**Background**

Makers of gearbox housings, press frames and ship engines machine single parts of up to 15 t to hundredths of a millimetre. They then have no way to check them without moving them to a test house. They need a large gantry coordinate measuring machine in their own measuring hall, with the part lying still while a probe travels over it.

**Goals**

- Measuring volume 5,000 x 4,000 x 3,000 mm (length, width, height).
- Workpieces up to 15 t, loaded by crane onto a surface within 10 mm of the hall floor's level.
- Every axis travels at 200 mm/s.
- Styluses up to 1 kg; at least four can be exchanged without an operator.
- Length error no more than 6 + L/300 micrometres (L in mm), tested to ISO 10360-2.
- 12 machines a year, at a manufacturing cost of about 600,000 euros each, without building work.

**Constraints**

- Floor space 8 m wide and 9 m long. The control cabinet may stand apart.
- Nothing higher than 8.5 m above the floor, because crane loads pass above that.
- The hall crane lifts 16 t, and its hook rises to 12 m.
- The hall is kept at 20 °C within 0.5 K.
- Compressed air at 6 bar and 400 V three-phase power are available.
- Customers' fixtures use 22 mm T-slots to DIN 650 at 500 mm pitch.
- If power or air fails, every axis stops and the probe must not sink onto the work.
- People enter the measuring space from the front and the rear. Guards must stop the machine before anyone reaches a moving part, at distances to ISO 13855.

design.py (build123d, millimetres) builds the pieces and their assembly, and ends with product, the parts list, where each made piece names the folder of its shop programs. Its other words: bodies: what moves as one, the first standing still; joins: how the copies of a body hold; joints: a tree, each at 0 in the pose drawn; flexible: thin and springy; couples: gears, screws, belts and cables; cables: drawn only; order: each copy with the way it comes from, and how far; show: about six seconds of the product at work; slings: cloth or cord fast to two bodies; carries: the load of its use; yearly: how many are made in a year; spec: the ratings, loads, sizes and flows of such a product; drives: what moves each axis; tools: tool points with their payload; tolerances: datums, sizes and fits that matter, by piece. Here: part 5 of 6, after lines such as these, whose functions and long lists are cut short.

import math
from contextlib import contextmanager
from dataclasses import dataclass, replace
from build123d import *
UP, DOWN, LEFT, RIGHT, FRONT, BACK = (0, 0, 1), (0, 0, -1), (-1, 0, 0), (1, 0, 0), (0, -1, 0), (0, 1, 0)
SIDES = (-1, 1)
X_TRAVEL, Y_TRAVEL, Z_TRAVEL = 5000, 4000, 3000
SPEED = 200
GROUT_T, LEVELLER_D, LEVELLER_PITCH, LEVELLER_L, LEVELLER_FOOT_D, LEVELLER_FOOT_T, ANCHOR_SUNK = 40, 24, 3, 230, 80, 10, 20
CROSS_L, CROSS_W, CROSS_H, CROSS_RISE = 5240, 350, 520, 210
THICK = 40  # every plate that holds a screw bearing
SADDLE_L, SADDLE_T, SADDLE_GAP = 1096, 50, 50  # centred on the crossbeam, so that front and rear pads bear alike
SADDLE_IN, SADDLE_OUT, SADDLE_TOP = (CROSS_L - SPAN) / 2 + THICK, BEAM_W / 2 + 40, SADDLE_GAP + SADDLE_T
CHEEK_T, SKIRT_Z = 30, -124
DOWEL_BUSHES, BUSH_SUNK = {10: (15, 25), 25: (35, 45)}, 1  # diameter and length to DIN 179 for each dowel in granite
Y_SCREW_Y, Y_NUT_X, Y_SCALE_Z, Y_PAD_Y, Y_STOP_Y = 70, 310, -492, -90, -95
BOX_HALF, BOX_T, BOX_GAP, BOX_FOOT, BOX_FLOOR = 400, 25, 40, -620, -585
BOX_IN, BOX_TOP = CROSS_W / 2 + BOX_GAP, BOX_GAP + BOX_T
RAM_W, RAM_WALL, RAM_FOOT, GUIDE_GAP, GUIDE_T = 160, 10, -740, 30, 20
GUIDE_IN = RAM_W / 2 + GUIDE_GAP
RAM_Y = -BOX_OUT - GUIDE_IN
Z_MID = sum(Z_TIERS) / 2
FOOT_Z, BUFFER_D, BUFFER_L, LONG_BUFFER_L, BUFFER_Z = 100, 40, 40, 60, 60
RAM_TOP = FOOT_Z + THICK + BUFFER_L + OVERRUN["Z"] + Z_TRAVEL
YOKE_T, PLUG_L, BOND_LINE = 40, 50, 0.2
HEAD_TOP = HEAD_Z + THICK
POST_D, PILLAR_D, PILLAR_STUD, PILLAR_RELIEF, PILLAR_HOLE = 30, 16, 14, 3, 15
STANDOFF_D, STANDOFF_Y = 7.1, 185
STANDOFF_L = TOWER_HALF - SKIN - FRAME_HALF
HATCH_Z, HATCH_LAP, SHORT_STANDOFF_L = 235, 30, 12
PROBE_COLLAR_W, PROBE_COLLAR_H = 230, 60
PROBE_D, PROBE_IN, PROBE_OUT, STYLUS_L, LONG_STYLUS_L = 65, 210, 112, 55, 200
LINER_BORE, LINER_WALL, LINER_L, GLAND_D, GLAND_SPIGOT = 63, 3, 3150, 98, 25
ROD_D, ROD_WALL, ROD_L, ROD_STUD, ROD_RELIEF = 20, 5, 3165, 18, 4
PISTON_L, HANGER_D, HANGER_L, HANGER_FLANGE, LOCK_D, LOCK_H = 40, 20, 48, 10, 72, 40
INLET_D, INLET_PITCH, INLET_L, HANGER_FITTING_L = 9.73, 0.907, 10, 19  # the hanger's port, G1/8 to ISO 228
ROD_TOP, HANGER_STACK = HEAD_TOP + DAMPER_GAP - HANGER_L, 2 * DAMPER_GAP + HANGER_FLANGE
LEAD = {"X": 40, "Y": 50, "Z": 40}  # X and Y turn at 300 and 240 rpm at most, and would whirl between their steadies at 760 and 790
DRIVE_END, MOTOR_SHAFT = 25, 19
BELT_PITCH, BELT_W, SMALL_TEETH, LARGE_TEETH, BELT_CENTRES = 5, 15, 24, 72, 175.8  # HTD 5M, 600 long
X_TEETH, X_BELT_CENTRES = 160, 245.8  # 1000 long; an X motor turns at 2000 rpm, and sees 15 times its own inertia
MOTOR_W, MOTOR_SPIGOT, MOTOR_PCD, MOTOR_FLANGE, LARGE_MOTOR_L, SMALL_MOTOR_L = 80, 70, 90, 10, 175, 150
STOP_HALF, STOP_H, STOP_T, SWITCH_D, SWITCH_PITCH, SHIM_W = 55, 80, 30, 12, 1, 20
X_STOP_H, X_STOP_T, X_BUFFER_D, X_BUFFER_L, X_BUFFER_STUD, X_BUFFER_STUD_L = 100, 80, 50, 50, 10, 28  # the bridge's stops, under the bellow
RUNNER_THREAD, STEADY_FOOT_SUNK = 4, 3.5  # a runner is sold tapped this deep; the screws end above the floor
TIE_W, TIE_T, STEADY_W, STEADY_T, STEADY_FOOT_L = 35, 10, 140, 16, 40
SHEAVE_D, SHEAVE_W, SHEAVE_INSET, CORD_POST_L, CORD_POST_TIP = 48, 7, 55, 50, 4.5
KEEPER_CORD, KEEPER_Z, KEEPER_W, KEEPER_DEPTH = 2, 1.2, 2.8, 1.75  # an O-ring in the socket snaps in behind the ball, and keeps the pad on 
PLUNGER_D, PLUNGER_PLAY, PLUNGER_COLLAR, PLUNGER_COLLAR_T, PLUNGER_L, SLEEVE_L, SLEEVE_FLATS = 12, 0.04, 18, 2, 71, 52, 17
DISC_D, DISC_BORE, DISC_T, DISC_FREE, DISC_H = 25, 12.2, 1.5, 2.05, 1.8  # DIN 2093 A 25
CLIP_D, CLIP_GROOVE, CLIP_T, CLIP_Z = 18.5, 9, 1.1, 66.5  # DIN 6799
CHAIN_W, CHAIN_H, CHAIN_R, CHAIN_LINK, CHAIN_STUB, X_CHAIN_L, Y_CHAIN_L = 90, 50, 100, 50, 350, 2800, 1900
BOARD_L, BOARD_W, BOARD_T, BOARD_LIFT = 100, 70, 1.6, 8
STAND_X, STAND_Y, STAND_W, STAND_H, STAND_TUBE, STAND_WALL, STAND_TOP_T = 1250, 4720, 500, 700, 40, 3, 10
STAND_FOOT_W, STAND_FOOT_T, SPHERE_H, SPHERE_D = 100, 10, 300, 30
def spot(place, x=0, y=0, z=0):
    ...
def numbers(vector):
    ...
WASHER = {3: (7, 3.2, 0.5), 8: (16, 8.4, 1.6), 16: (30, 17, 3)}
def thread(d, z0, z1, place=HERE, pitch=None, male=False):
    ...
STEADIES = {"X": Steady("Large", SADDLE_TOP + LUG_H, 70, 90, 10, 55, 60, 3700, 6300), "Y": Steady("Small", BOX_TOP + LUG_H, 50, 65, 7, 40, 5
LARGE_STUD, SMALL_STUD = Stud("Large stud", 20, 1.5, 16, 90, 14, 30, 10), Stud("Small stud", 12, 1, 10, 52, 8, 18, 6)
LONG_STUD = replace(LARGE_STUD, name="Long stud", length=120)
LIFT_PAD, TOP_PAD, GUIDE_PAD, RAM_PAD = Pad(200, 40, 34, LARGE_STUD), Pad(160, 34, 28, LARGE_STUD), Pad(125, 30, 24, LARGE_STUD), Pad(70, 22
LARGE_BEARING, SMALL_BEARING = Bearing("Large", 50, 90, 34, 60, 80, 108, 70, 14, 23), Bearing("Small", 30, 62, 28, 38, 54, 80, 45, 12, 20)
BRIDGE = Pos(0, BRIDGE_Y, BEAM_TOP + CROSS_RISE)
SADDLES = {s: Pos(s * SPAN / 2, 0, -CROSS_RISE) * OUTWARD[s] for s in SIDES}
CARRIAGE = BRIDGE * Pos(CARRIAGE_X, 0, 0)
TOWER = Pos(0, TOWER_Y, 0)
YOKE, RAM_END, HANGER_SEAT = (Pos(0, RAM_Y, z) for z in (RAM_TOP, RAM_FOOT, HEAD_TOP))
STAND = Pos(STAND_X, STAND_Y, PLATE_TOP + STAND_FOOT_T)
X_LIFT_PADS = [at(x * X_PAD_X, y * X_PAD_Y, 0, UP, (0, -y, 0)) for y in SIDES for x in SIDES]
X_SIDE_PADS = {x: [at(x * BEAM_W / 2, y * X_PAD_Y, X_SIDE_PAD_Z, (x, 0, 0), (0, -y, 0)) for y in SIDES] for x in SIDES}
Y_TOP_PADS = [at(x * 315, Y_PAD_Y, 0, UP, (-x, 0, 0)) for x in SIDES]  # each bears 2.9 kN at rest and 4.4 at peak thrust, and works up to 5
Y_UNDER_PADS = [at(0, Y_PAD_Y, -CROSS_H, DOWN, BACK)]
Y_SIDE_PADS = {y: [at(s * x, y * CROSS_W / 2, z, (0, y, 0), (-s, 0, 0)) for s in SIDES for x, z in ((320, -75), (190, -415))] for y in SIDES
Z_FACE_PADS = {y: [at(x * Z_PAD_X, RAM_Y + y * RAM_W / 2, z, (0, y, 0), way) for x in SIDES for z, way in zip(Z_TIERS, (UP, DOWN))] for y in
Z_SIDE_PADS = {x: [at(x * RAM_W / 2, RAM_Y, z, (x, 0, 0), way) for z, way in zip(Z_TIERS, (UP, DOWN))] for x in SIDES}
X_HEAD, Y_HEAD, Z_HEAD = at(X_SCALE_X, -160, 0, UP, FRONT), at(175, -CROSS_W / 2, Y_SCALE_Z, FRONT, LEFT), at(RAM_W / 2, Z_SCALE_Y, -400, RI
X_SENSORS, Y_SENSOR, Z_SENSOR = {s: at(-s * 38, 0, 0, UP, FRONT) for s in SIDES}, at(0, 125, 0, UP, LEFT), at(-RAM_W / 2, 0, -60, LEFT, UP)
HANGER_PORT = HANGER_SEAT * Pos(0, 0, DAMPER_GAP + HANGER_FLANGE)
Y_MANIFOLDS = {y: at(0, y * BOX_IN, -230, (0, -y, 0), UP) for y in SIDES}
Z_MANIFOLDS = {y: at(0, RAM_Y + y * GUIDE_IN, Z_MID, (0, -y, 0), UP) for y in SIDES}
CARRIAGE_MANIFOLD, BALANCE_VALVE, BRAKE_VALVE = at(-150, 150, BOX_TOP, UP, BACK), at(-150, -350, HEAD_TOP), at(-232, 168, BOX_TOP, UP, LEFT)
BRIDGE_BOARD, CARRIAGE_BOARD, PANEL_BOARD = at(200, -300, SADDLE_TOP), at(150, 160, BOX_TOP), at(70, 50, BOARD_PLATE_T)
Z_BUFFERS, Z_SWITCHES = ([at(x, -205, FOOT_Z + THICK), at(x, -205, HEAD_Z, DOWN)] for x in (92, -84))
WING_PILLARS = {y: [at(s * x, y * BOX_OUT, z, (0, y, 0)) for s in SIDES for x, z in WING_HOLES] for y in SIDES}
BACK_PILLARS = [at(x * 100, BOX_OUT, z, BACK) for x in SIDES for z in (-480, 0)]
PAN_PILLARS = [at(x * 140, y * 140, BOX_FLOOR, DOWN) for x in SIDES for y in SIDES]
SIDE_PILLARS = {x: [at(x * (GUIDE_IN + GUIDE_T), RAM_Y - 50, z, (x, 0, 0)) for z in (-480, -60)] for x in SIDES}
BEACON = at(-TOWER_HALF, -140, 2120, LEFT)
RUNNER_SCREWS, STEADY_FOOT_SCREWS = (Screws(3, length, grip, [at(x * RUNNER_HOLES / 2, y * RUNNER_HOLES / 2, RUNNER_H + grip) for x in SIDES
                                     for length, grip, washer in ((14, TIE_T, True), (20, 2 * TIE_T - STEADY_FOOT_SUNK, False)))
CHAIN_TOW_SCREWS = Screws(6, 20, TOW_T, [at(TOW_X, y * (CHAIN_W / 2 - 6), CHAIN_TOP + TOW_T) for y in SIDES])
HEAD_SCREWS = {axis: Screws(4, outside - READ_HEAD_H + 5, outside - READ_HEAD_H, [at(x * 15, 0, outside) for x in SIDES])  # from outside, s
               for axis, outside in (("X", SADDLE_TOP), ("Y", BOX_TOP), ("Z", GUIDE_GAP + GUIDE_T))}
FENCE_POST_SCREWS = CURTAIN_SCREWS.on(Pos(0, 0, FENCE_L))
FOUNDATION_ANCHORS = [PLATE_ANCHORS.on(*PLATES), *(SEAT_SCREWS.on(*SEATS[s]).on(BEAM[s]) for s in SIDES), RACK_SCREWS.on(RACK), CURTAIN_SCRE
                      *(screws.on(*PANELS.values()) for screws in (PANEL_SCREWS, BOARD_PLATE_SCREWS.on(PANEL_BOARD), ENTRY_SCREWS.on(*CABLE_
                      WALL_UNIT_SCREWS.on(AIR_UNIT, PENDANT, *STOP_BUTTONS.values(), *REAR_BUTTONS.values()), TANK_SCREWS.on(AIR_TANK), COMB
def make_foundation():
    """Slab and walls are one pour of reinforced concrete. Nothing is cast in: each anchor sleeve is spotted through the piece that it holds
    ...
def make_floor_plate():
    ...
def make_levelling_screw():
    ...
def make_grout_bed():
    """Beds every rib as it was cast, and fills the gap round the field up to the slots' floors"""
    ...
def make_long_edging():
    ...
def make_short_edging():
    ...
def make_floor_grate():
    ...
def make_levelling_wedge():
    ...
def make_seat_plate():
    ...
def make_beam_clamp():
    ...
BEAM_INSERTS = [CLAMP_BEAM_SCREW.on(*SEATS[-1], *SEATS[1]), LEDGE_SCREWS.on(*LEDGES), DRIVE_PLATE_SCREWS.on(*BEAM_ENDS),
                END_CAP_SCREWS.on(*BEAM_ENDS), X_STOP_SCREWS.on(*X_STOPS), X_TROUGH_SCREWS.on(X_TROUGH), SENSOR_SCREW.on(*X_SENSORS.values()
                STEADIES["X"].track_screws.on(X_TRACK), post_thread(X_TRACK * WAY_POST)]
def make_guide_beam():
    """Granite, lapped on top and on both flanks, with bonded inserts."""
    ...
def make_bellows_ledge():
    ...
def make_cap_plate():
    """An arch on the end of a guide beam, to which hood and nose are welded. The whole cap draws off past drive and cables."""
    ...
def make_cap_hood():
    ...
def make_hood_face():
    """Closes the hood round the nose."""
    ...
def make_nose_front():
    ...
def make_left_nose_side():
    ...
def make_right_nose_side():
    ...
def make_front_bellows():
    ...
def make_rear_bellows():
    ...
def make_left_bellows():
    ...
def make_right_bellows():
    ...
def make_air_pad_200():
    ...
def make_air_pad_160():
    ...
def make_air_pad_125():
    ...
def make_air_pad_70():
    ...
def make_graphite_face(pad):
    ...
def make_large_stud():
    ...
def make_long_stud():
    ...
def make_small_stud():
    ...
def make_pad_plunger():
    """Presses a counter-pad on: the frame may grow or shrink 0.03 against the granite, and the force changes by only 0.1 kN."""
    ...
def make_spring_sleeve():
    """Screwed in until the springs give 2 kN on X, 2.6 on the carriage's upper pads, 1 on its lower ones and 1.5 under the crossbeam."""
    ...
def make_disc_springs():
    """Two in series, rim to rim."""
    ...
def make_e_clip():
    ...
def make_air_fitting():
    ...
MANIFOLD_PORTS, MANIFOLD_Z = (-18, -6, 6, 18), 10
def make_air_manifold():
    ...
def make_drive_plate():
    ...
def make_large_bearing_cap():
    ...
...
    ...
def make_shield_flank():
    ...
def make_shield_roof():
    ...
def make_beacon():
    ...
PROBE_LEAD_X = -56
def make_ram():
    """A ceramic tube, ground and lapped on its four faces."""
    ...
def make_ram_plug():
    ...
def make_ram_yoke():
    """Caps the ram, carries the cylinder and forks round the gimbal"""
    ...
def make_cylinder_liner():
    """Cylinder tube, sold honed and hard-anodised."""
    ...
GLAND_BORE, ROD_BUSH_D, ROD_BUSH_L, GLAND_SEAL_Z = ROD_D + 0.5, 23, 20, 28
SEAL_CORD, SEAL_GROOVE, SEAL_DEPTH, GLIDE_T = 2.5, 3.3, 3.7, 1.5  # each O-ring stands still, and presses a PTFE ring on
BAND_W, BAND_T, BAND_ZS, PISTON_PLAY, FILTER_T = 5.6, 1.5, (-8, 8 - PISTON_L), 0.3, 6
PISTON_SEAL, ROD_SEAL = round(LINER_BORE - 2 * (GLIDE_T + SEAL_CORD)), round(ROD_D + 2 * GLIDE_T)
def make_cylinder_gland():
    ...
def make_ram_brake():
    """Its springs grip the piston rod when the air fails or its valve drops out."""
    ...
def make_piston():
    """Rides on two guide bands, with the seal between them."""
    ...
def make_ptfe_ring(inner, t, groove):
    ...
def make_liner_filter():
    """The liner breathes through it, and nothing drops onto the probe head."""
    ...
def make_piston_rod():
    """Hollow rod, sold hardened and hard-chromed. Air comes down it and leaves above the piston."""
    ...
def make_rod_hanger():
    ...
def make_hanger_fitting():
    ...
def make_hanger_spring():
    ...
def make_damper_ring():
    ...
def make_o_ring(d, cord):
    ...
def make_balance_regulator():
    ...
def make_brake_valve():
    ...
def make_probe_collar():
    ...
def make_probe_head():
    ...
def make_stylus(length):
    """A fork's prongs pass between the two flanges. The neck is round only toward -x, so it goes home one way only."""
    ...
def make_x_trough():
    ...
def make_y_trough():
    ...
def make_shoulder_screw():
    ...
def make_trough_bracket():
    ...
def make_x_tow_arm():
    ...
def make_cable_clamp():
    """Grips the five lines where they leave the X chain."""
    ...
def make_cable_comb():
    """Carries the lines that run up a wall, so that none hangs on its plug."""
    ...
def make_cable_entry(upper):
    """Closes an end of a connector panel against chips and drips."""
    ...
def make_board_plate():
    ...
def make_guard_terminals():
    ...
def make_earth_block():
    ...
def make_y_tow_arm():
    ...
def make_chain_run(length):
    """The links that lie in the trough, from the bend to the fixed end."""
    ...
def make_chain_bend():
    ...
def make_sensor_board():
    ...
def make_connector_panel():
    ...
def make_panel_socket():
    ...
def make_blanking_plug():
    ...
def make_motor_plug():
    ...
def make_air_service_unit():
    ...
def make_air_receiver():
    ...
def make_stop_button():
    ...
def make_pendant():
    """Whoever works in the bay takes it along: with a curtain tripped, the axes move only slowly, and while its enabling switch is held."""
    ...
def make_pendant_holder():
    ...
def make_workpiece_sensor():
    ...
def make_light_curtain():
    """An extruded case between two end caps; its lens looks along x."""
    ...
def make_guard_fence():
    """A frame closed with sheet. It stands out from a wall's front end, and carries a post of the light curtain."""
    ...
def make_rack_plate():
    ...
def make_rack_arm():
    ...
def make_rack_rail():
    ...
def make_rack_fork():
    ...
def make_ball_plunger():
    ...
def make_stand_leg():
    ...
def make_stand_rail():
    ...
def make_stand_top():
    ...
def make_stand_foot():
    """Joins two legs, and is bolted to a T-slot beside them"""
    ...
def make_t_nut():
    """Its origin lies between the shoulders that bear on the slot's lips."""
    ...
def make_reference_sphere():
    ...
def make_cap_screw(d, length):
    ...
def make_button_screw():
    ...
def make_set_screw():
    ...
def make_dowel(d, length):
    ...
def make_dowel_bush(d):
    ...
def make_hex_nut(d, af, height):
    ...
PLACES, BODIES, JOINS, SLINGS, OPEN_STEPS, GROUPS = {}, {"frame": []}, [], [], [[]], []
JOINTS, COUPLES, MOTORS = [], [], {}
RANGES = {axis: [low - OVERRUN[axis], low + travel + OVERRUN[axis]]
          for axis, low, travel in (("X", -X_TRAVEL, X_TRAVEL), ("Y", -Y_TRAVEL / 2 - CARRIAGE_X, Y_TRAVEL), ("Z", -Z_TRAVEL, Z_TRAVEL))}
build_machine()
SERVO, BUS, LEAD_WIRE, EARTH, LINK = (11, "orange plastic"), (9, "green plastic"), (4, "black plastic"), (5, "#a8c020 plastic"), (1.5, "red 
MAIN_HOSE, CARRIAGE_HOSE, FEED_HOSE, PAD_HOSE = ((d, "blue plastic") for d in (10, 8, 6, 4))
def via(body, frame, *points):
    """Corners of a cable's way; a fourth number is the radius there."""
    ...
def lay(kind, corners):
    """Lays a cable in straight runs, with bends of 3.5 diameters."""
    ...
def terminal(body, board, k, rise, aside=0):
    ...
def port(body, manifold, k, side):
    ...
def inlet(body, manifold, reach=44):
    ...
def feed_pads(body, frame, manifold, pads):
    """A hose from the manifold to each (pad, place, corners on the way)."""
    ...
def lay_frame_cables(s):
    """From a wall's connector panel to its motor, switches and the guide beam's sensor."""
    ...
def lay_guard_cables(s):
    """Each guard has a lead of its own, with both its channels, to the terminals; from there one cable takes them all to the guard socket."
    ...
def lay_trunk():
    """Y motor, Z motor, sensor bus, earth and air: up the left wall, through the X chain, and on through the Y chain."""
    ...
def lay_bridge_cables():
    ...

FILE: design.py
def lay_carriage_cables():
    def on(*points):
        return via("carriage", CARRIAGE, *points)

    def to_board(k):
        """Down through the tower's foot, and over the Y screw."""
        x = 4 * k - 185
        return on((x, -110, 200), (x, -110, 88), (x, 25, 88), (x, 25, 150), (x, 110, 150)) + terminal("carriage", CARRIAGE * CARRIAGE_BOARD, k, 85)

    def loop(y, down_y, tied):
        """Hangs from the yoke to the middle of the tower, and stays above the tower's foot when the ram is down."""
        bight = RAM_TOP - Z_TRAVEL / 2 - 20
        return via("ram", CARRIAGE * YOKE, (-140, y, 20)) + on((-140, RAM_Y + y, bight, 35), (-215, RAM_Y + y, bight, 35), (-215, RAM_Y + y, bight + tied),
                                                               (-215, down_y, bight + tied), (-215, down_y, 600))

    manifold = CARRIAGE * CARRIAGE_MANIFOLD
    for y in SIDES:
        top = [(TOP_PAD, p, [(x * 80, -197, -120), (x * 80, -197, 20), (x * 80, Y_PAD_Y, 20)]) for x, p in zip(SIDES, Y_TOP_PADS)]
        under = [(GUIDE_PAD, p, [(60, 197, -320), (60, 197, -CROSS_H - 20), (0, 100, -CROSS_H - 20)]) for p in Y_UNDER_PADS]
        feed_pads("carriage", CARRIAGE, Y_MANIFOLDS[y], [(GUIDE_PAD, p, []) for p in Y_SIDE_PADS[y]] + (top if y < 0 else under))
        gap = RAM_Y + y * (GUIDE_IN - MANIFOLD_Z)
        beside = [(RAM_PAD, p, [(-y * 97, gap, Z_MID + z), (-y * 97, RAM_Y, Z_MID + z)]) for z, p in zip((-6, 6), Z_SIDE_PADS[-y])]
        feed_pads("carriage", CARRIAGE, Z_MANIFOLDS[y], [(RAM_PAD, p, []) for p in Z_FACE_PADS[y]] + beside)
        hole = (HOSE_HOLE[0] - 8, HOSE_HOLE[1]) if y < 0 else REAR_HOSE_HOLE
        outlet = port("carriage", manifold, 0, -y)
        lay(FEED_HOSE, (outlet if y < 0 else outlet[:1]) + on((*hole, 75), (*hole, 22), (0, y * (BOX_IN - MANIFOLD_Z), 22)) + inlet("carriage", CARRIAGE * Y_MANIFOLDS[y]))
        x = 8 * y - 170
        lay(FEED_HOSE, port("carriage", manifold, 1, -y) + on((x, -20, 75), (x, -150, 75), (x, -150, 160), (x + 20, gap, 160), (0, gap, 160)) + inlet("carriage", CARRIAGE * Z_MANIFOLDS[y]))
    valve, hanger = CARRIAGE * BALANCE_VALVE, CARRIAGE * HANGER_PORT
    lay(FEED_HOSE, port("carriage", manifold, 2, 1) + on((-170, -20, 75), (-170, -135, 75), (-170, -135, 220), (-200, -440, 700), (-200, -440, HEAD_TOP + 30))
        + via("carriage", valve, (-50, 0, 30), (-22, 0, 30)))
    lay(FEED_HOSE, via("carriage", valve, (22, 0, 30), (49, 0, 30, 30)) + via("carriage", hanger, (-62, 0, 62, 30), (0, 0, 62, 30), (0, 0, HANGER_FITTING_L)))
    lay(LEAD_WIRE, via("carriage", CARRIAGE * Y_HEAD, (22, 0, 20), (45, 0, 20)) + on((15, -182, -400), (15, -182, -100), (15, -195, 15), (HOSE_HOLE[0], 8, 15), (HOSE_HOLE[0], 12, 150), (-140, 110, 150))
        + terminal("carriage", CARRIAGE * CARRIAGE_BOARD, 2, 85))
    lay(LEAD_WIRE, via("carriage", CARRIAGE * Z_HEAD, (22, 0, 20), (560, 0, 20)) + on((140, -270, 160), (140, -90, 160), (-120, -90, 160), (-130, -110, 200)) + to_board(3))
    lay(LEAD_WIRE, via("carriage", CARRIAGE * Z_SWITCHES[0], (0, 0, SWITCH_TAIL), (0, 0, SWITCH_TAIL - 20)) + on((-169, -60, 82)) + to_board(4)[2:])
    lay(LEAD_WIRE, via("carriage", CARRIAGE * Z_SWITCHES[1], (0, 0, SWITCH_TAIL), (0, 0, SWITCH_TAIL - 60)) + on((-205, -290, HEAD_TOP + 62), (-190, -420, HEAD_TOP + 62), (-190, -420, 700), (-165, -110, 260)) + to_board(5))
    lay(LEAD_WIRE, via("carriage", CARRIAGE * TOWER * BEACON, (0, 0, -12), (0, 0, -45)) + on((-215, -400, 700), (-157, -110, 260)) + to_board(7))
    yoke = CARRIAGE * YOKE
    probe = via("ram", CARRIAGE * RAM_END, (0, 0, PROBE_IN - PROBE_COLLAR_H), (0, 0, PROBE_IN), (PROBE_LEAD_X, 0, 400)) + via("ram", yoke, (PROBE_LEAD_X, 0, 62))
    sensor = via("ram", yoke * Z_SENSOR, (15, 0, 4), (35, 0, 4)) + via("ram", yoke, (-112, -6, -25), (-112, -6, 62))
    for k, y, start in ((1, 0, probe), (6, -6, sensor)):
        lay(LEAD_WIRE, start + via("ram", yoke, (-140, y, 62)) + loop(y, y - 290, 150) + on((4 * k - 185, -110, 260)) + to_board(k))
    brake, release = via("ram", yoke, *[(x, -12, YOKE_T + 28) for x in (-LOCK_D / 2 + 3, -140)]), CARRIAGE * BRAKE_VALVE
    lay(PAD_HOSE, brake + loop(-12, -278, 165) + on((-185, -135, 220), (-185, -135, 75), (-185, -20, 75), (-265, 30, 75))
        + via("carriage", release, (33, 0, MANIFOLD_Z), (10, 0, MANIFOLD_Z)))
    lay(FEED_HOSE, port("carriage", manifold, 3, 1)[:1] + via("carriage", release, (-10, 0, MANIFOLD_Z)))
    lay(LEAD_WIRE, via("carriage", release, (0, 0, 55), (0, 0, 95)) + terminal("carriage", CARRIAGE * CARRIAGE_BOARD, 7, 95, 4.5))


for side_of_bay in SIDES:
    lay_frame_cables(side_of_bay)
    lay_guard_cables(side_of_bay)
lay_trunk()
lay_bridge_cables()
lay_carriage_cables()


def copies(piece, shape):
    return [place * shape for place in PLACES[piece]]


if __name__ == "__main__":
    assembly = Compound(children=[
        *copies("Foundation", make_foundation()),  # Foundation
        *copies("Levelling wedge", make_levelling_wedge()),  # Levelling wedge
        *copies("Floor plate", make_floor_plate()),  # Floor plate
        *copies("Levelling screw", make_levelling_screw()),  # Levelling screw
        *copies("Grout bed", make_grout_bed()),  # Grout bed
        *copies("Long edging", make_long_edging()),  # Long edging
        *copies("Short edging", make_short_edging()),  # Short edging
        *copies("Floor grate", make_floor_grate()),  # Floor grate
        *copies("Seat plate", make_seat_plate()),  # Seat plate
        *copies("Guide beam", make_guide_beam()),  # Guide beam
        *copies("Beam clamp", make_beam_clamp()),  # Beam clamp
        *copies("Washer M16", sleeve(*WASHER[16])),  # Washer M16
        *copies("Bellows ledge", make_bellows_ledge()),  # Bellows ledge
        *copies("Button screw M5x12", make_button_screw()),  # Button screw M5x12
        *copies("X scale", make_scale("X")),  # X scale
        *copies("Temperature sensor", make_temperature_sensor()),  # Temperature sensor
        *copies("X steady rail", make_steady_rail(STEADIES["X"])),  # X steady rail
        *copies("X steady runner", make_steady_runner()),  # X steady runner
        *copies("X tie bar", make_x_tie_bar()),  # X tie bar
        *copies("Y steady rail", make_steady_rail(STEADIES["Y"])),  # Y steady rail
        *copies("Y steady runner", make_steady_runner()),  # Y steady runner
        *copies("Y tie bar", make_y_tie_bar()),  # Y tie bar
        *copies("Large steady", make_large_steady()),  # Large steady
        *copies("Large steady bearing", make_steady_bearing(STEADIES["X"])),  # Large steady bearing
        *copies("Large steady bush", make_steady_bush("X")),  # Large steady bush
        *copies("Small steady", make_small_steady()),  # Small steady
        *copies("Small steady bearing", make_steady_bearing(STEADIES["Y"])),  # Small steady bearing
        *copies("Small steady bush", make_steady_bush("Y")),  # Small steady bush
        *copies("Steady foot", make_steady_foot()),  # Steady foot
        *copies("Washer M3", sleeve(*WASHER[3])),  # Washer M3
        *copies("Cord sheave", make_cord_sheave()),  # Cord sheave
        *copies("Cord post", make_cord_post()),  # Cord post
        *copies("Stop block", make_stop_block()),  # Stop block
        *copies("Buffer", make_buffer(BUFFER_L)),  # Buffer
        *copies("X stop block", make_x_stop_block()),  # X stop block
        *copies("X buffer", make_buffer(X_BUFFER_L, X_BUFFER_D, X_BUFFER_STUD, X_BUFFER_STUD_L)),  # X buffer
        *copies("Limit switch", make_limit_switch()),  # Limit switch
        *copies("Crossbeam", make_crossbeam()),  # Crossbeam
        *copies("Y scale", make_scale("Y")),  # Y scale
        *copies("Carriage top", make_carriage_top()),  # Carriage top
        *copies("Large stud", make_large_stud()),  # Large stud
        *copies("Long stud", make_long_stud()),  # Long stud
        *copies("Pad plunger", make_pad_plunger()),  # Pad plunger
        *copies("Disc springs", make_disc_springs()),  # Disc springs
        *copies("Spring sleeve", make_spring_sleeve()),  # Spring sleeve
        *copies("E-clip", make_e_clip()),  # E-clip
        *copies("Keeper ring 15", make_o_ring(LARGE_STUD.waist, KEEPER_CORD)),  # Keeper ring 15
        *copies("Keeper ring 9", make_o_ring(SMALL_STUD.waist, KEEPER_CORD)),  # Keeper ring 9
        *copies("Lock nut M20", make_hex_nut(LARGE_STUD.d, LARGE_STUD.nut_af, LARGE_STUD.nut_h)),  # Lock nut M20
        *copies("Air pad 125", make_air_pad_125()),  # Air pad 125
        *copies("Graphite face 125", make_graphite_face(GUIDE_PAD)),  # Graphite face 125
        *copies("Air pad 160", make_air_pad_160()),  # Air pad 160
        *copies("Graphite face 160", make_graphite_face(TOP_PAD)),  # Graphite face 160
        *copies("Air fitting", make_air_fitting()),  # Air fitting
        *copies("Air manifold", make_air_manifold()),  # Air manifold
        *copies("Board spacer", sleeve(6, 3.2, BOARD_LIFT)),  # Board spacer
        *copies("Sensor board", make_sensor_board()),  # Sensor board
        *copies("Earth block", make_earth_block()),  # Earth block
        *copies("Brake valve", make_brake_valve()),  # Brake valve
        *copies("Carriage front", make_carriage_front()),  # Carriage front
        *copies("Y head shim", make_y_head_shim()),  # Y head shim
        *copies("Read head", make_read_head()),  # Read head
        *copies("Small stud", make_small_stud()),  # Small stud
        *copies("Lock nut M12", make_hex_nut(SMALL_STUD.d, SMALL_STUD.nut_af, SMALL_STUD.nut_h)),  # Lock nut M12
        *copies("Air pad 70", make_air_pad_70()),  # Air pad 70
        *copies("Graphite face 70", make_graphite_face(RAM_PAD)),  # Graphite face 70
        *copies("Left guide side", make_left_guide_side()),  # Left guide side
        *copies("Right guide side", make_right_guide_side()),  # Right guide side
        *copies("Guide front", make_guide_front()),  # Guide front
        *copies("Carriage back", make_carriage_back()),  # Carriage back
        *copies("Carriage floor", make_carriage_floor()),  # Carriage floor
        *copies("Bellows plate", make_bellows_plate()),  # Bellows plate
        *copies("Y ball screw", make_ball_screw("Y")),  # Y ball screw
        *copies("Y ball nut", make_ball_nut("Y")),  # Y ball nut
        *copies("Small gimbal ring", make_small_gimbal_ring()),  # Small gimbal ring
        *copies("Needle bearing", make_needle_bearing()),  # Needle bearing
        *copies("Small nut holder", make_small_nut_holder()),  # Small nut holder
        *copies("Gimbal pin", make_gimbal_pin()),  # Gimbal pin
        *copies("Gimbal lug", make_gimbal_lug()),  # Gimbal lug
        *copies("Set screw", make_set_screw()),  # Set screw
        *copies("Saddle", make_saddle()),  # Saddle
        *copies("Gusset", make_gusset()),  # Gusset
        *copies("Air pad 200", make_air_pad_200()),  # Air pad 200
        *copies("Graphite face 200", make_graphite_face(LIFT_PAD)),  # Graphite face 200
        *copies("X head shim", make_x_head_shim()),  # X head shim
        *copies("Left end plate", make_left_end_plate()),  # Left end plate
        *copies("Guide cheek", make_guide_cheek()),  # Guide cheek
        *copies("Right end plate", make_right_end_plate()),  # Right end plate
        *copies("Small bearing outer ring", make_bearing_outer(SMALL_BEARING)),  # Small bearing outer ring
        *copies("Small bearing inner ring", make_bearing_inner(SMALL_BEARING)),  # Small bearing inner ring
        *copies("Small bearing cap", make_small_bearing_cap()),  # Small bearing cap
        *copies("Small shaft nut", make_shaft_nut(SMALL_BEARING)),  # Small shaft nut
        *copies("Small tail bearing outer ring", make_bearing_outer(tail_bearing(SMALL_BEARING))),  # Small tail bearing outer ring
        *copies("Small tail bearing inner ring", make_bearing_inner(tail_bearing(SMALL_BEARING))),  # Small tail bearing inner ring
        *copies("X ball screw", make_ball_screw("X")),  # X ball screw
        *copies("X ball nut", make_ball_nut("X")),  # X ball nut
        *copies("Large gimbal ring", make_large_gimbal_ring()),  # Large gimbal ring
        *copies("Large nut holder", make_large_nut_holder()),  # Large nut holder
        *copies("Drive plate", make_drive_plate()),  # Drive plate
        *copies("Large bearing outer ring", make_bearing_outer(LARGE_BEARING)),  # Large bearing outer ring
        *copies("Large bearing inner ring", make_bearing_inner(LARGE_BEARING)),  # Large bearing inner ring
        *copies("Large bearing cap", make_large_bearing_cap()),  # Large bearing cap
        *copies("Large shaft nut", make_shaft_nut(LARGE_BEARING)),  # Large shaft nut
        *copies("Large tail bearing outer ring", make_bearing_outer(tail_bearing(LARGE_BEARING))),  # Large tail bearing outer ring
        *copies("Large tail bearing inner ring", make_bearing_inner(tail_bearing(LARGE_BEARING))),  # Large tail bearing inner ring
        *copies("Large key", make_key(DRIVE_END)),  # Large key
        *copies("Large pulley", make_pulley(LARGE_TEETH, DRIVE_END)),  # Large pulley
        *copies("Large motor", make_motor(LARGE_MOTOR_L)),  # Large motor
        *copies("Large rotor", make_rotor(LARGE_MOTOR_L)),  # Large rotor
        *copies("Small key", make_key(MOTOR_SHAFT)),  # Small key
        *copies("Small pulley", make_pulley(SMALL_TEETH, MOTOR_SHAFT)),  # Small pulley
        *copies("Motor stool", make_motor_stool()),  # Motor stool
        *copies("Toothed belt", make_belt(LARGE_TEETH, BELT_CENTRES)),  # Toothed belt
        *copies("X belt", make_belt(X_TEETH, X_BELT_CENTRES)),  # X belt
        *copies("X pulley", make_pulley(X_TEETH, DRIVE_END)),  # X pulley
        *copies("Washer M8", sleeve(*WASHER[8])),  # Washer M8
        *copies("Motor plug", make_motor_plug()),  # Motor plug
        *copies("Small motor", make_motor(SMALL_MOTOR_L)),  # Small motor
        *copies("Small rotor", make_rotor(SMALL_MOTOR_L)),  # Small rotor
        *copies("Ram", make_ram()),  # Ram
        *copies("Ram plug", make_ram_plug()),  # Ram plug
        *copies("Z scale", make_scale("Z")),  # Z scale
        *copies("Tower post", make_tower_post()),  # Tower post
        *copies("Tower foot", make_tower_foot()),  # Tower foot
        *copies("Z ball screw", make_ball_screw("Z")),  # Z ball screw
        *copies("Z ball nut", make_ball_nut("Z")),  # Z ball nut
        *copies("Ram yoke", make_ram_yoke()),  # Ram yoke
        *copies("Piston", make_piston()),  # Piston
        *copies("Piston seal", make_o_ring(PISTON_SEAL, SEAL_CORD)),  # Piston seal
        *copies("Piston glide ring", make_ptfe_ring(LINER_BORE - 2 * GLIDE_T, GLIDE_T, SEAL_GROOVE)),  # Piston glide ring
        *copies("Guide band", make_ptfe_ring(LINER_BORE - 2 * BAND_T, BAND_T - 0.03, BAND_W)),  # Guide band
        *copies("Piston rod", make_piston_rod()),  # Piston rod
        *copies("Cylinder liner", make_cylinder_liner()),  # Cylinder liner
        *copies("Cylinder gland", make_cylinder_gland()),  # Cylinder gland
        *copies("Rod seal", make_o_ring(ROD_SEAL, SEAL_CORD)),  # Rod seal
        *copies("Rod glide ring", make_ptfe_ring(ROD_D, GLIDE_T, SEAL_GROOVE)),  # Rod glide ring
        *copies("Rod bush", sleeve(ROD_BUSH_D + 0.05, ROD_D + 0.08, ROD_BUSH_L)),  # Rod bush
        *copies("Liner filter", make_liner_filter()),  # Liner filter
        *copies("Ram brake", make_ram_brake()),  # Ram brake
        *copies("Lattice side", make_lattice_side()),  # Lattice side
        *copies("Lattice face", make_lattice_face()),  # Lattice face

        *copies("Standoff", sleeve(STANDOFF_D, 5, STANDOFF_L)),  # Standoff
        *copies("Tower head", make_tower_head()),  # Tower head
        *copies("Long buffer", make_buffer(LONG_BUFFER_L)),  # Long buffer
        *copies("Hanger spring", make_hanger_spring()),  # Hanger spring
        *copies("Damper ring", make_damper_ring()),  # Damper ring
        *copies("Rod hanger", make_rod_hanger()),  # Rod hanger
        *copies("Hanger fitting", make_hanger_fitting()),  # Hanger fitting
        *copies("Hanger spacer", sleeve(12, 6.4, HANGER_STACK)),  # Hanger spacer
        *copies("Balance regulator", make_balance_regulator()),  # Balance regulator
        *copies("Motor plate", make_motor_plate()),  # Motor plate
        *copies("X tow arm", make_x_tow_arm()),  # X tow arm
        *copies("Cable clamp", make_cable_clamp()),  # Cable clamp
        *copies("End cover", make_end_cover()),  # End cover
        *copies("End cover side", make_end_cover_side()),  # End cover side
        *copies("Beam collar", make_beam_collar()),  # Beam collar
        *copies("Collar floor", make_collar_floor()),  # Collar floor
        *copies("Front bellows", make_front_bellows()),  # Front bellows
        *copies("Cap plate", make_cap_plate()),  # Cap plate
        *copies("Cap hood", make_cap_hood()),  # Cap hood
        *copies("Nose front", make_nose_front()),  # Nose front
        *copies("Left nose side", make_left_nose_side()),  # Left nose side
        *copies("Right nose side", make_right_nose_side()),  # Right nose side
        *copies("Hood face", make_hood_face()),  # Hood face
        *copies("Rear bellows", make_rear_bellows()),  # Rear bellows
        *copies("Left bellows", make_left_bellows()),  # Left bellows
        *copies("Right bellows", make_right_bellows()),  # Right bellows
        *copies("Short pillar", make_short_pillar()),  # Short pillar
        *copies("Long pillar", make_long_pillar()),  # Long pillar
        *copies("Tower back", make_tower_back()),  # Tower back
        *copies("Short standoff", sleeve(STANDOFF_D, 5, SHORT_STANDOFF_L)),  # Short standoff
        *copies("Tower front", make_tower_front()),  # Tower front
        *copies("Beacon", make_beacon()),  # Beacon
        *copies("Panel nut", make_hex_nut(22, 26, 2.5)),  # Panel nut
        *copies("Tower cap half", make_tower_cap_half()),  # Tower cap half
        *copies("Tower lid", make_tower_lid()),  # Tower lid
        *copies("Belly pan", make_belly_pan()),  # Belly pan
        *copies("Guide cover", make_guide_cover()),  # Guide cover
        *copies("Y tow arm", make_y_tow_arm()),  # Y tow arm
        *copies("Shield flank", make_shield_flank()),  # Shield flank
        *copies("Shield roof", make_shield_roof()),  # Shield roof
        *copies("Shield wing", make_shield_wing()),  # Shield wing
        *copies("X trough", make_x_trough()),  # X trough
        *copies("Lock nut M6", make_hex_nut(6, 10, 7)),  # Lock nut M6
        *copies("Trough bracket", make_trough_bracket()),  # Trough bracket
        *copies("Y trough", make_y_trough()),  # Y trough
        *copies("Shoulder screw", make_shoulder_screw()),  # Shoulder screw
        *copies("X chain run", make_chain_run(X_CHAIN_L)),  # X chain run
        *copies("Chain bend", make_chain_bend()),  # Chain bend
        *copies("Y chain run", make_chain_run(Y_CHAIN_L)),  # Y chain run
        *copies("Connector panel", make_connector_panel()),  # Connector panel
        *copies("Motor socket", make_panel_socket()),  # Motor socket
        *copies("Supply socket", make_panel_socket()),  # Supply socket
        *copies("Guard socket", make_panel_socket()),  # Guard socket
        *copies("Guard terminals", make_guard_terminals()),  # Guard terminals
        *copies("Board plate", make_board_plate()),  # Board plate
        *copies("Lower cable entry", make_cable_entry(upper=False)),  # Lower cable entry
        *copies("Upper cable entry", make_cable_entry(upper=True)),  # Upper cable entry
        *copies("Blanking plug", make_blanking_plug()),  # Blanking plug
        *copies("Air service unit", make_air_service_unit()),  # Air service unit
        *copies("Air receiver", make_air_receiver()),  # Air receiver
        *copies("Cable comb", make_cable_comb()),  # Cable comb
        *copies("Stop button", make_stop_button()),  # Stop button
        *copies("Pendant holder", make_pendant_holder()),  # Pendant holder
        *copies("Pendant", make_pendant()),  # Pendant
        *copies("Workpiece sensor", make_workpiece_sensor()),  # Workpiece sensor
        *copies("Guard fence", make_guard_fence()),  # Guard fence
        *copies("Light curtain", make_light_curtain()),  # Light curtain
        *copies("Back cover", make_back_cover()),  # Back cover
        *copies("Service hatch", make_service_hatch()),  # Service hatch
        *copies("Probe collar", make_probe_collar()),  # Probe collar
        *copies("Probe head", make_probe_head()),  # Probe head
        *copies("Stylus", make_stylus(STYLUS_L)),  # Stylus
        *copies("Rack plate", make_rack_plate()),  # Rack plate
        *copies("Rack arm", make_rack_arm()),  # Rack arm
        *copies("Rack rail", make_rack_rail()),  # Rack rail
        *copies("Rack fork", make_rack_fork()),  # Rack fork
        *copies("Ball plunger", make_ball_plunger()),  # Ball plunger
        *copies("Long stylus", make_stylus(LONG_STYLUS_L)),  # Long stylus
        *copies("Stand top", make_stand_top()),  # Stand top
        *copies("Stand leg", make_stand_leg()),  # Stand leg
        *copies("Stand rail", make_stand_rail()),  # Stand rail
        *copies("Stand foot", make_stand_foot()),  # Stand foot
        *copies("T-nut", make_t_nut()),  # T-nut
        *copies("Reference sphere", make_reference_sphere()),  # Reference sphere
        *copies("Dowel 10x40", make_dowel(10, 40)),  # Dowel 10x40
        *copies("Dowel 25x80", make_dowel(25, 80)),  # Dowel 25x80
        *copies("Dowel bush 10", make_dowel_bush(10)),  # Dowel bush 10
        *copies("Dowel bush 25", make_dowel_bush(25)),  # Dowel bush 25
        *copies("Cap screw M3x14", make_cap_screw(3, 14)),  # Cap screw M3x14
        *copies("Cap screw M3x16", make_cap_screw(3, 16)),  # Cap screw M3x16
        *copies("Cap screw M3x20", make_cap_screw(3, 20)),  # Cap screw M3x20
        *copies("Cap screw M4x16", make_cap_screw(4, 16)),  # Cap screw M4x16
        *copies("Cap screw M4x20", make_cap_screw(4, 20)),  # Cap screw M4x20
        *copies("Cap screw M4x25", make_cap_screw(4, 25)),  # Cap screw M4x25
        *copies("Cap screw M4x30", make_cap_screw(4, 30)),  # Cap screw M4x30
        *copies("Cap screw M4x40", make_cap_screw(4, 40)),  # Cap screw M4x40
        *copies("Cap screw M4x45", make_cap_screw(4, 45)),  # Cap screw M4x45
        *copies("Cap screw M4x75", make_cap_screw(4, 75)),  # Cap screw M4x75
        *copies("Cap screw M6x12", make_cap_screw(6, 12)),  # Cap screw M6x12
        *copies("Cap screw M6x16", make_cap_screw(6, 16)),  # Cap screw M6x16
        *copies("Cap screw M6x20", make_cap_screw(6, 20)),  # Cap screw M6x20
        *copies("Cap screw M6x25", make_cap_screw(6, 25)),  # Cap screw M6x25
        *copies("Cap screw M6x35", make_cap_screw(6, 35)),  # Cap screw M6x35
        *copies("Cap screw M6x50", make_cap_screw(6, 50)),  # Cap screw M6x50
        *copies("Cap screw M6x65", make_cap_screw(6, 65)),  # Cap screw M6x65
        *copies("Cap screw M8x20", make_cap_screw(8, 20)),  # Cap screw M8x20
        *copies("Cap screw M8x30", make_cap_screw(8, 30)),  # Cap screw M8x30
        *copies("Cap screw M8x40", make_cap_screw(8, 40)),  # Cap screw M8x40
        *copies("Cap screw M8x55", make_cap_screw(8, 55)),  # Cap screw M8x55
        *copies("Cap screw M8x90", make_cap_screw(8, 90)),  # Cap screw M8x90
        *copies("Cap screw M10x45", make_cap_screw(10, 45)),  # Cap screw M10x45
        *copies("Cap screw M10x100", make_cap_screw(10, 100)),  # Cap screw M10x100
        *copies("Cap screw M10x120", make_cap_screw(10, 120)),  # Cap screw M10x120
        *copies("Cap screw M12x50", make_cap_screw(12, 50)),  # Cap screw M12x50
        *copies("Cap screw M12x65", make_cap_screw(12, 65)),  # Cap screw M12x65
        *copies("Cap screw M12x70", make_cap_screw(12, 70)),  # Cap screw M12x70
        *copies("Cap screw M16x30", make_cap_screw(16, 30)),  # Cap screw M16x30
        *copies("Cap screw M16x40", make_cap_screw(16, 40)),  # Cap screw M16x40
        *copies("Cap screw M16x60", make_cap_screw(16, 60)),  # Cap screw M16x60
        *copies("Cap screw M16x80", make_cap_screw(16, 80)),  # Cap screw M16x80
        *copies("Cap screw M16x260", make_cap_screw(16, 260)),  # Cap screw M16x260
    ])

# ---------------------------------------------------------------- Product

ALLOY, SHEET_ALLOY, STEEL = "aluminium 6061-T6", "aluminium 5052-H32", "mild steel S235"
WHITE, GREY, CAP_GREY, GRANITE = "#e9e8e2 paint", "#73746f paint", "#8c8e93 paint", "#66645a paint"


def made(material, finish, *names, **more):
    return {name: {"folder": name.lower().replace(" ", "_"), "material": material, "finish": finish, **more} for name in names}


def bought(name, material, finish, grams=None, *threads):
    return {"bought": name, "material": material, "finish": finish, **({"grams": grams} if grams else {}), **({"threads": list(threads)} if threads else {})}


def inserts(patterns):
    return [t for screws in patterns for t in screws.threads()]


def stud_threads(pad, places, z0, z1):
    return [thread(pad.stud.d, z0, z1, p, pad.stud.pitch) for p in places]


def drive_of(axis, motor, rated, peak):
    """Rated and peak are the motor's N m; belt and screw pass on 87 per cent."""
    thrust = 2 * math.pi * 0.87 * TEETH[axis] / SMALL_TEETH / LEAD[axis] * 1000
    return {"joint": axis, "by": MOTORS[motor], "rated": round(rated * thrust), "peak": round(peak * thrust), "speed": SPEED, "brake": True}


def bearing_set(bearing, ring_grams, tail, tail_grams):
    size = f"{bearing.bore} x {bearing.d}"
    units = ((bearing.name, f"double-row axial angular contact ball bearing ZKLN{bearing.bore}{bearing.d}, {size} x {bearing.w}, sealed", ring_grams),
             (tail_bearing(bearing).name, f"self-aligning ball bearing {tail}, {size} x {bearing.tail_w}, sealed", tail_grams))
    return {**{f"{name} bearing {ring} ring": bought(unit, "bearing steel", "bright steel", grams) for name, unit, grams in units for ring in ("inner", "outer")},
            f"{bearing.name} shaft nut": bought(f"slotted precision lock nut M{bearing.bore}x1.5", "steel", "blackened steel", None, thread(bearing.bore, 0, bearing.nut_h, pitch=1.5))}


def steady_set(axis, number):
    steady = STEADIES[axis]
    rail = f"profile rail and carriage miniature 15, long, {steady.track_l} long in butted lengths, 6.37 kN"
    return {f"{axis} steady rail": bought(rail, "bearing steel", "bright steel"),
            f"{axis} steady runner": bought(rail, "bearing steel", "bright steel", 92, *[thread(3, -TIE_T, -TIE_T - RUNNER_THREAD, p) for p in RUNNER_SCREWS.places]),
            f"{steady.name} steady bearing": bought(f"ball bearing {number}, {steady.bore} x {steady.d} x {steady.w}, sealed", "bearing steel", "bright steel"),
            f"{steady.name} steady bush": bought(f"oiled sintered bronze bush {NUTS[axis].screw} x {steady.bore} x {steady.bush_l}", "bronze", "bronze")}


def servo(name, length, grams):
    return bought(name, "steel", "black paint", grams, thread(23, 2, 14, motor_socket(length), 1, True))


LARGE_SERVO = "AC servo motor 1 kW, 400 V, 3.2 N m, 3000 rpm, flange 80, with 24 V brake of 5 N m and encoder"
SMALL_SERVO = "AC servo motor 0.55 kW, 400 V, 1.75 N m, 3000 rpm, flange 80, with 24 V brake and encoder"
PANEL_THREAD = thread(22, 0, -12, pitch=1, male=True)
BALL_SCREWS = {axis: f"ground ball screw and nut {nut.screw} x {LEAD[axis]}, {SCREW_SPANS[axis]} over its bearings, preloaded" for axis, nut in NUTS.items()}
TIP = spot(CARRIAGE * RAM_END, z=-PROBE_COLLAR_H - PROBE_OUT - STYLUS_L)
TO_SPHERE = spot(STAND, z=STAND_H + STAND_TOP_T + SPHERE_H) - TIP
# These plates are screwed together bare and squared, and their dowel holes are drilled and reamed through both at once.
# They are then stamped as a set, parted, deburred and washed, so that no chip reaches an air pad; in the assembly the dowels locate them again.
MATCHED = [*[["Saddle", plate] for plate in ("Left end plate", "Right end plate", "Guide cheek", "Gusset")],
           *[["Carriage top", plate] for plate in ("Carriage front", "Carriage back")],
           *[[side, plate] for side in ("Left guide side", "Right guide side") for plate in ("Carriage front", "Guide front", "Tower foot")]]

product = {
    "name": "Large gantry coordinate measuring machine, 5000 x 4000 x 3000",
    "yearly": 12,
    "pieces": {
        **made("cast iron", "#8b8368 paint", "Floor plate"),
        **made(ALLOY, "aluminium", "Long edging", "Short edging", "Drive plate", "Gusset", "Tower foot", "Tower head", "Tower post", "Board plate",
               "X tie bar", "Y tie bar", "Steady foot", "Large steady", "Small steady",
               "Large nut holder", "Small nut holder", "Large gimbal ring", "Small gimbal ring", "Gimbal lug", "Large bearing cap", "Small bearing cap",
               "X head shim", "Y head shim", "Ram plug", "Ram yoke", "Cylinder gland", "Probe collar", "X trough", "Y trough", "Rack rail", "Rack fork"),
        **made(ALLOY, "anodised aluminium", "Air pad 200", "Air pad 160", "Air pad 125", "Air pad 70", "Cylinder liner"),
        **made(ALLOY, "black anodised aluminium", "Stop block"),
        **made(ALLOY, "aluminium", "Saddle", threads=stud_threads(LIFT_PAD, X_LIFT_PADS, SADDLE_GAP, SADDLE_TOP)),
        **made(ALLOY, "aluminium", "Guide cheek", threads=stud_threads(GUIDE_PAD, X_SIDE_PADS[1], 40, 40 + CHEEK_T)),
        **made(ALLOY, WHITE, "Left end plate", threads=stud_threads(GUIDE_PAD, [Pos(CROSS_L / 2, 0, 0) * SADDLES[-1] * p for p in X_SIDE_PADS[-1]], 80, 80 + THICK)),
        **made(ALLOY, WHITE, "Right end plate"),
        **made(ALLOY, "aluminium", "Carriage top", threads=stud_threads(TOP_PAD, Y_TOP_PADS, BOX_GAP, BOX_TOP)),
        **made(ALLOY, "aluminium", "Carriage front", threads=stud_threads(GUIDE_PAD, Y_SIDE_PADS[-1], BOX_GAP, BOX_TOP)
               + stud_threads(RAM_PAD, Z_FACE_PADS[1], GUIDE_GAP, GUIDE_GAP + BOX_T) + [thread(8, 0, -BOX_T, p) for p in WING_PILLARS[-1]]),
        **made(ALLOY, "aluminium", "Carriage back", threads=stud_threads(GUIDE_PAD, Y_SIDE_PADS[1], BOX_GAP, BOX_TOP) + [thread(8, 0, -BOX_T, p) for p in WING_PILLARS[1] + BACK_PILLARS]),
        **made(ALLOY, "aluminium", "Carriage floor", threads=stud_threads(GUIDE_PAD, Y_UNDER_PADS, BOX_GAP, BOX_TOP) + [thread(8, 0, -BOX_T, p) for p in PAN_PILLARS]),
        **{name: entry for x, piece in zip(SIDES, ("Left guide side", "Right guide side")) for name, entry in made(
            ALLOY, "aluminium", piece, threads=stud_threads(RAM_PAD, Z_SIDE_PADS[x], GUIDE_GAP, GUIDE_GAP + GUIDE_T) + [thread(8, 0, -GUIDE_T, p) for p in SIDE_PILLARS[x]]).items()},
        **made(ALLOY, "aluminium", "Guide front", threads=stud_threads(RAM_PAD, Z_FACE_PADS[-1], GUIDE_GAP, GUIDE_GAP + GUIDE_T)),
        **made(ALLOY, "aluminium", "Short pillar", "Long pillar", threads=[thread(8, -PILLAR_RELIEF, -PILLAR_STUD, male=True)]),
        **made("alloy steel 42CrMo4", "blackened steel", "Large stud", threads=[thread(20, 12, LARGE_STUD.length, pitch=LARGE_STUD.pitch, male=True)]),
        **made("alloy steel 42CrMo4", "blackened steel", "Long stud", threads=[thread(20, 12, LONG_STUD.length, pitch=LONG_STUD.pitch, male=True)]),
        **made("alloy steel 42CrMo4", "blackened steel", "Pad plunger"),
        **made("free-cutting steel 11SMnPb30", "blackened steel", "Spring sleeve", threads=[thread(20, 0, SLEEVE_L, pitch=LARGE_STUD.pitch, male=True)]),
        **made("alloy steel 42CrMo4", "blackened steel", "Small stud", threads=[thread(12, 8, SMALL_STUD.length, pitch=SMALL_STUD.pitch, male=True)]),
        **made("brass C360", "brass", "Piston", threads=[thread(12, ROD_RELIEF, ROD_STUD, male=True)]),
        **made("hardened shaft steel", "bright steel", "Piston rod", threads=[thread(12, 0, ROD_STUD + 4), thread(12, ROD_L - ROD_STUD - 4, ROD_L)]),
        **made("free-cutting steel 11SMnPb30", "blackened steel", "Rod hanger", threads=[thread(12, -ROD_RELIEF, -ROD_STUD, male=True)]),
        **made("spring steel", "steel", "Hanger spring"),
        **made("rubber", "black rubber", "Damper ring"),
        **made(STEEL, "zinc steel", "Seat plate", "Beam clamp", "Motor stool", "Motor plate", "Trough bracket", "X tow arm", "Y tow arm", "Floor grate"),
        **made(STEEL, "#7d7f88 paint", "Rack plate", "Rack arm"),
        **made(STEEL, WHITE, "Stand leg", "Stand rail", "Stand top", "Stand foot"),
        **made(SHEET_ALLOY, "aluminium", "Lattice side", "Lattice face", "Bellows plate"),
        **made(SHEET_ALLOY, CAP_GREY, "Bellows ledge", "Cap plate", "Cap hood", "Hood face", "Nose front", "Left nose side", "Right nose side"),
        **made(SHEET_ALLOY, GREY, "Tower front", "Tower back"),
        **made(SHEET_ALLOY, WHITE, "End cover", "End cover side", "Beam collar", "Collar floor", "Tower cap half", "Tower lid", "Guide cover", "Belly pan", "Back cover",
               "Service hatch", "Shield wing", "Shield flank", "Shield roof", "Connector panel"),
        **made("FR4", "green plastic", "Sensor board"),
        **made(ALLOY, "black anodised aluminium", "X stop block"),
        "Foundation": bought("reinforced concrete foundation, poured on site by the builder", "concrete", "#efede8 paint", 96_000_000, *inserts(FOUNDATION_ANCHORS)),
        "Grout bed": bought("non-shrink machine grout, poured on site", "concrete", "#8f8d86 paint", 2_200_000),
        "Guide beam": bought("granite guide beam 7200 x 520 x 820, lapped, with inserts, from the stone works", "granite", GRANITE, 8_700_000, *inserts(BEAM_INSERTS)),
        "Crossbeam": bought("granite beam 5240 x 350 x 520, lapped, with inserts, from the stone works", "granite", "#52524a paint", 2_650_000, *inserts(CROSSBEAM_INSERTS)),
        "Ram": bought("ceramic square tube 160 x 10, lapped", "ceramic", "#cfcfca paint", 82_000),
        "Levelling wedge": bought("levelling wedge 150 x 200 x 40, 60 kN", "cast iron", "#b03a26 paint", 8000),
        "Levelling screw": bought("levelling screw M24 x 230 with hexagon socket and swivel foot 80", "steel", "zinc steel", None,
                                  thread(LEVELLER_D, LEVELLER_FOOT_T, LEVELLER_L, pitch=LEVELLER_PITCH, male=True)),
        "T-nut": bought("T-slot nut DIN 508 M16 x 22", "steel", "blackened steel", None, thread(16, -14, 14)),
        **{name: bought(f"hardened dowel pin with a draw thread ISO 8735 {name.split()[1].replace('x', ' m6 x ')}", "steel", "bright steel") for name in ("Dowel 10x40", "Dowel 25x80")},
        **{f"Dowel bush {d}": bought(f"hardened locating bush {d} x {outer} x {length}, bore H7", "steel", "bright steel") for d, (outer, length) in DOWEL_BUSHES.items()},
        "Disc springs": bought(f"two disc springs DIN 2093 A, 25 x 12.2 x 1.5, 2930 N, in series, free height {2 * DISC_FREE}", "spring steel", "blackened steel"),
        "E-clip": {"bought": f"DIN6799 {CLIP_GROOVE}"},
        **{f"Keeper ring {stud.waist}": {"bought": f"ORING {stud.waist}x{KEEPER_CORD}"} for stud in (LARGE_STUD, SMALL_STUD)},
        **{f"Graphite face {pad.d}": bought(f"porous graphite disc for a {pad.d} air bearing", "graphite", "black plastic", round(0.005 * pad.d ** 2)) for pad in (LIFT_PAD, TOP_PAD, GUIDE_PAD, RAM_PAD)},
        "Air fitting": bought("one-touch air fitting with round body, M5, for 4 mm tube, 10 bar", "brass", "nickel", 5, thread(5, 0, -4, male=True)),
        "Hanger fitting": bought("push-in pneumatic fitting G1/8, 6 mm tube, straight, 10 bar", "brass", "nickel", 14, thread(INLET_D, 0, -6, pitch=INLET_PITCH, male=True)),
        "Air manifold": bought("push-in air distributor, 8 self-sealing outlets, 10 bar", "aluminium", "blue plastic", 70),
        "Balance regulator": bought("precision air pressure regulator, relieving, 8 bar, with check valve", "aluminium", "grey paint", 330),
        "Brake valve": bought("direct-acting air solenoid valve 3/2, push-in ports, 24 V 1 W, with diode, venting at rest", "aluminium", "black plastic", 70),
        "Air service unit": bought("air filter, dryer, regulator and check valve G1/2 with pressure switch 24 V, 6 bar", "aluminium", "grey paint", 1600),
        "Air receiver": bought("air receiver 12 litres, 11 bar, with safety valve, drain and wall bracket", "steel", "#2c5a9c paint", 7000),
        **{f"{axis} ball screw": bought(name, "bearing steel", "bright steel", None, thread(BEARINGS[axis].bore, 0, 18, pitch=1.5, male=True),
                                        thread(BEARINGS[axis].bore, -SCREW_SPANS[axis], screw_tail(axis), pitch=1.5, male=True)) for axis, name in BALL_SCREWS.items()},
        **{f"{axis} ball nut": bought(name, "bearing steel", "grey steel") for axis, name in BALL_SCREWS.items()},
        **bearing_set(LARGE_BEARING, 440, 2210, 290), **bearing_set(SMALL_BEARING, 200, 2206, 130),
        **steady_set("X", 61814), **steady_set("Y", 61810),
        "Cord sheave": bought("wire rope sheave 48 on a sealed ball bearing, bore 4", "acetal", "black plastic"),
        "Cord post": bought("wire rope clamp stud M8 x 50, cross-drilled", "steel", "zinc steel", None, thread(8, -5, CORD_POST_TIP - CORD_POST_L, male=True)),
        "Gimbal pin": bought("hardened dowel pin ISO 8734 16 m6 x 36", "steel", "bright steel", 56),
        "Needle bearing": bought("needle roller bearing NK 16/16 without inner ring, 16 x 24 x 16", "bearing steel", "bright steel", 22),
        **{f"{size} pulley": bought(f"timing pulley HTD 5M, {teeth} teeth, 15 mm belt, bore {shaft}, keyway", "aluminium", "aluminium", None, thread(5, -5.8, 0.5, set_screw_place(shaft)))
           for size, teeth, shaft in (("X", X_TEETH, DRIVE_END), ("Large", LARGE_TEETH, DRIVE_END), ("Small", SMALL_TEETH, MOTOR_SHAFT))},
        "Large key": bought("parallel key DIN 6885 A 8 x 7 x 25", "steel", "bright steel"),
        "Small key": bought("parallel key DIN 6885 A 6 x 6 x 25", "steel", "bright steel"),
        "Toothed belt": {**bought("timing belt round-tooth 5 mm, 15 wide, endless, 600 long, 120 teeth", "rubber", "black rubber", 30), "flexible": True},
        "X belt": {**bought("timing belt round-tooth 5 mm, 15 wide, endless, 1000 long, 200 teeth", "rubber", "black rubber", 50), "flexible": True},
        "Large motor": servo(LARGE_SERVO, LARGE_MOTOR_L, 3100), "Large rotor": bought(LARGE_SERVO, "steel", "bright steel", 1200),
        "Small motor": servo(SMALL_SERVO, SMALL_MOTOR_L, 2300), "Small rotor": bought(SMALL_SERVO, "steel", "bright steel", 900),
        "Motor plug": bought("keyed hybrid plug M23, 630 V, 15 A", "brass", "nickel", 90, thread(23, 2, 14, pitch=1)),
        "Motor socket": bought("keyed panel socket M23, 630 V, 15 A, finger-safe, potted on its cable", "brass", "nickel", 60, PANEL_THREAD),
        "Supply socket": bought("panel socket M23, 12 poles, coded apart from the motors': 24 V DC power inlet, bus, latch and limit loops", "brass", "nickel", 60, PANEL_THREAD),
        "Guard socket": bought("panel socket M23, 19 poles, 24 V: both channels of every guard", "brass", "nickel", 60, PANEL_THREAD),
        "Guard terminals": bought("two-tier spring terminal strip, 32 ways, 24 V, with a wall between the two channels", "PA6", "grey plastic", 90),
        "Blanking plug": bought("blanking plug M22x1", "brass", "nickel", None, PANEL_THREAD),
        "Panel nut": bought("hex lock nut M22x1, 26 across flats, 2.5 high", "brass", "nickel", None, thread(22, 0, 2.5, pitch=1)),
        "Buffer": bought("rubber stop buffer 40 x 40, 70 Shore A, stud M8", "rubber", "black rubber", 70, thread(8, 0, -20, male=True)),
        "X buffer": bought("rubber stop buffer 50 x 50, 70 Shore A, stud M10", "rubber", "black rubber", 160, thread(X_BUFFER_STUD, 0, -X_BUFFER_STUD_L, male=True)),
        "Long buffer": bought("rubber stop buffer 40 x 60, 70 Shore A, stud M8", "rubber", "black rubber", 100, thread(8, 0, -20, male=True)),
        "Limit switch": bought("photoelectric proximity sensor M12x1, distance set from 20 to 80, 24 V, normally closed", "brass", "nickel", 35, thread(SWITCH_D, 0, -22, pitch=SWITCH_PITCH, male=True)),
        **{f"{axis} scale": bought(f"incremental steel tape scale with distance-coded reference marks, self-adhesive, {length} long", "steel", "bright steel") for axis, length in SCALE_LS.items()},
        "Read head": bought("optical read head of a linear encoder, with reference mark output, 5 V, 0.02 micrometre", "aluminium", "black plastic", 45, *HEAD_SCREWS["Z"].threads()),
        "Temperature sensor": bought("surface temperature sensor, thermistor 10 kilohm, 0.05 K", "aluminium", "aluminium", 8),
        "Workpiece sensor": bought("workpiece temperature sensor on a pot magnet, thermistor 10 kilohm, 0.05 K", "steel", "black paint", 45),
        **{name: bought(f"pleated way bellows with end frames, {name.split()[0].lower()}", "fabric", "black fabric")
           for name in ("Front bellows", "Rear bellows", "Left bellows", "Right bellows")},
        "X chain run": bought("energy chain 90 x 50, R100, self-supporting over 3 m, lying run 2900", "PA6", "black plastic"),
        "Y chain run": bought("energy chain 90 x 50, R100, self-supporting over 3 m, lying run 2000", "PA6", "black plastic"),
        "Chain bend": bought("energy chain 90 x 50, R100, bend and towed end", "PA6", "black plastic", None, *CHAIN_TOW_SCREWS.threads()),
        "Cable clamp": bought("five-way cable clamp, strain relief for an energy chain", "PA6", "black plastic"),  # drilled to order; its halves are one piece
        "Cable comb": bought("ten-way wall cable clamp, strain relief", "PA6", "black plastic"),  # drilled to order; its halves are one piece
        **{f"{end} cable entry": bought(f"split cable entry plate with grommets and strain relief, {end.lower()}", "PA6", "black plastic") for end in ("Lower", "Upper")},  # likewise
        "Earth block": bought("brass earth terminal block for 6 mm2 leads", "brass", "brass"),
        "Probe head": bought("analogue scanning probe head, 3 axes, 1 mm range, 10 mm overtravel, 24 V, RS-485, with stylus clamp and collision contacts",
                             "aluminium", "#b8bac0 paint", 1664),
        # The ruby and ceramic balls are one piece with their steel stems
        "Stylus": bought("stylus M5 on its change plate, 55 long, ruby ball 8", "steel", "bright steel", 60),
        "Long stylus": bought("stylus M5 on its change plate, 200 long, ruby ball 8", "steel", "bright steel", 80),
        "Reference sphere": bought("ceramic reference sphere 30 on its post, M10", "steel", "bright steel", 2000, thread(10, 0, -10, male=True)),
        "Guard fence": bought("guard fence panel 1200 x 1750, welded from steel tube 40 x 40 x 3 and 2 mm sheet, with wall plate and M6 thread inserts", "steel", GREY, 65_000,
                              *FENCE_POST_SCREWS.threads()),
        "Light curtain": bought("safety light curtain post, type 4, two tested outputs, 1650 high, 24 V", "aluminium", "#f2c21c paint", 3600),
        "Stop button": bought("emergency stop button in a wall box with two lugs, 24 V, 2 NC", "ABS", "yellow plastic", 180),
        "Pendant": bought("hand pendant 24 V with joystick, emergency stop button 2 NC and three-position enabling switch", "ABS", "grey plastic", 700),
        "Pendant holder": bought("wall holder of the hand pendant", "ABS", "black plastic", 150),
        "Ball plunger": bought("ball plunger M6 x 15, socket, steel, 7 to 14 N", "steel", "blackened steel", 3, thread(6, -15, 0, male=True)),
        "Shoulder screw": bought("shoulder screw DIN 923 M6 x 6", "steel", "zinc steel", None, thread(6, 0, -9, male=True)),
        "Beacon": bought("LED warning beacon 24 V 2 W, M22 neck", "PC", "black plastic", 220, PANEL_THREAD),
        "Board spacer": bought("spacer sleeve 6 x 3.2 x 8", "PA6", "white plastic"),
        "Hanger spacer": bought("spacer sleeve 12 x 6.4 x 28", "steel", "zinc steel"),
        "Ram brake": bought("rod brake for a 20 rod, spring-applied, air-released, 2000 N", "aluminium", "black paint", 700),  # with the motor's brake, 4.4 kN
        "Standoff": {"bought": f"STANDOFF M5x{STANDOFF_L}"}, "Short standoff": {"bought": f"STANDOFF M5x{SHORT_STANDOFF_L}"},
        "Piston seal": {"bought": f"ORING {PISTON_SEAL}x{SEAL_CORD}"}, "Rod seal": {"bought": f"ORING {ROD_SEAL}x{SEAL_CORD}"},
        **{name: {**bought(f"filled PTFE {what}, step-cut", "PTFE", "brown plastic"), "flexible": True}
           for name, what in (("Piston glide ring", "slipper ring for a 63 bore"), ("Rod glide ring", "slipper ring for a 20 rod"), ("Guide band", "guide band 5.6 x 1.5"))},
        "Rod bush": bought("wrapped bush, PTFE-lined, 20 x 23 x 20", "steel", "grey steel", 15),
        "Liner filter": bought("felt filter disc 63 x 6", "felt", "white fabric", 5),
        "Lock nut M20": {"bought": "ISO4035 M20x1.5"}, "Lock nut M12": {"bought": "ISO4035 M12x1"}, "Lock nut M6": {"bought": "ISO7040 M6"},
        **{f"Washer M{d}": {"bought": f"ISO7089 M{d}"} for d in WASHER},
        "Set screw": {"bought": "ISO4026 M5x6"}, "Button screw M5x12": {"bought": "ISO7380 M5x12"},
        **{name: {"bought": name.replace("Cap screw", "ISO4762")} for name in PLACES if name.startswith("Cap screw")},
    },
    "tolerances": {"together": MATCHED},
    "bodies": BODIES,
    "joins": JOINS,
    "joints": [
        {"name": "X", "type": "slide", "on": "frame", "moves": "bridge", "at": numbers(spot(BRIDGE * SADDLES[-1])), "axis": BACK, "range": RANGES["X"]},
        {"name": "Y", "type": "slide", "on": "bridge", "moves": "carriage", "at": numbers(spot(CARRIAGE)), "axis": RIGHT, "range": RANGES["Y"]},
        {"name": "Z", "type": "slide", "on": "carriage", "moves": "ram", "at": numbers(spot(CARRIAGE, 0, RAM_Y, Z_MID)), "axis": UP, "range": RANGES["Z"]},
        *JOINTS],
    "couples": COUPLES,
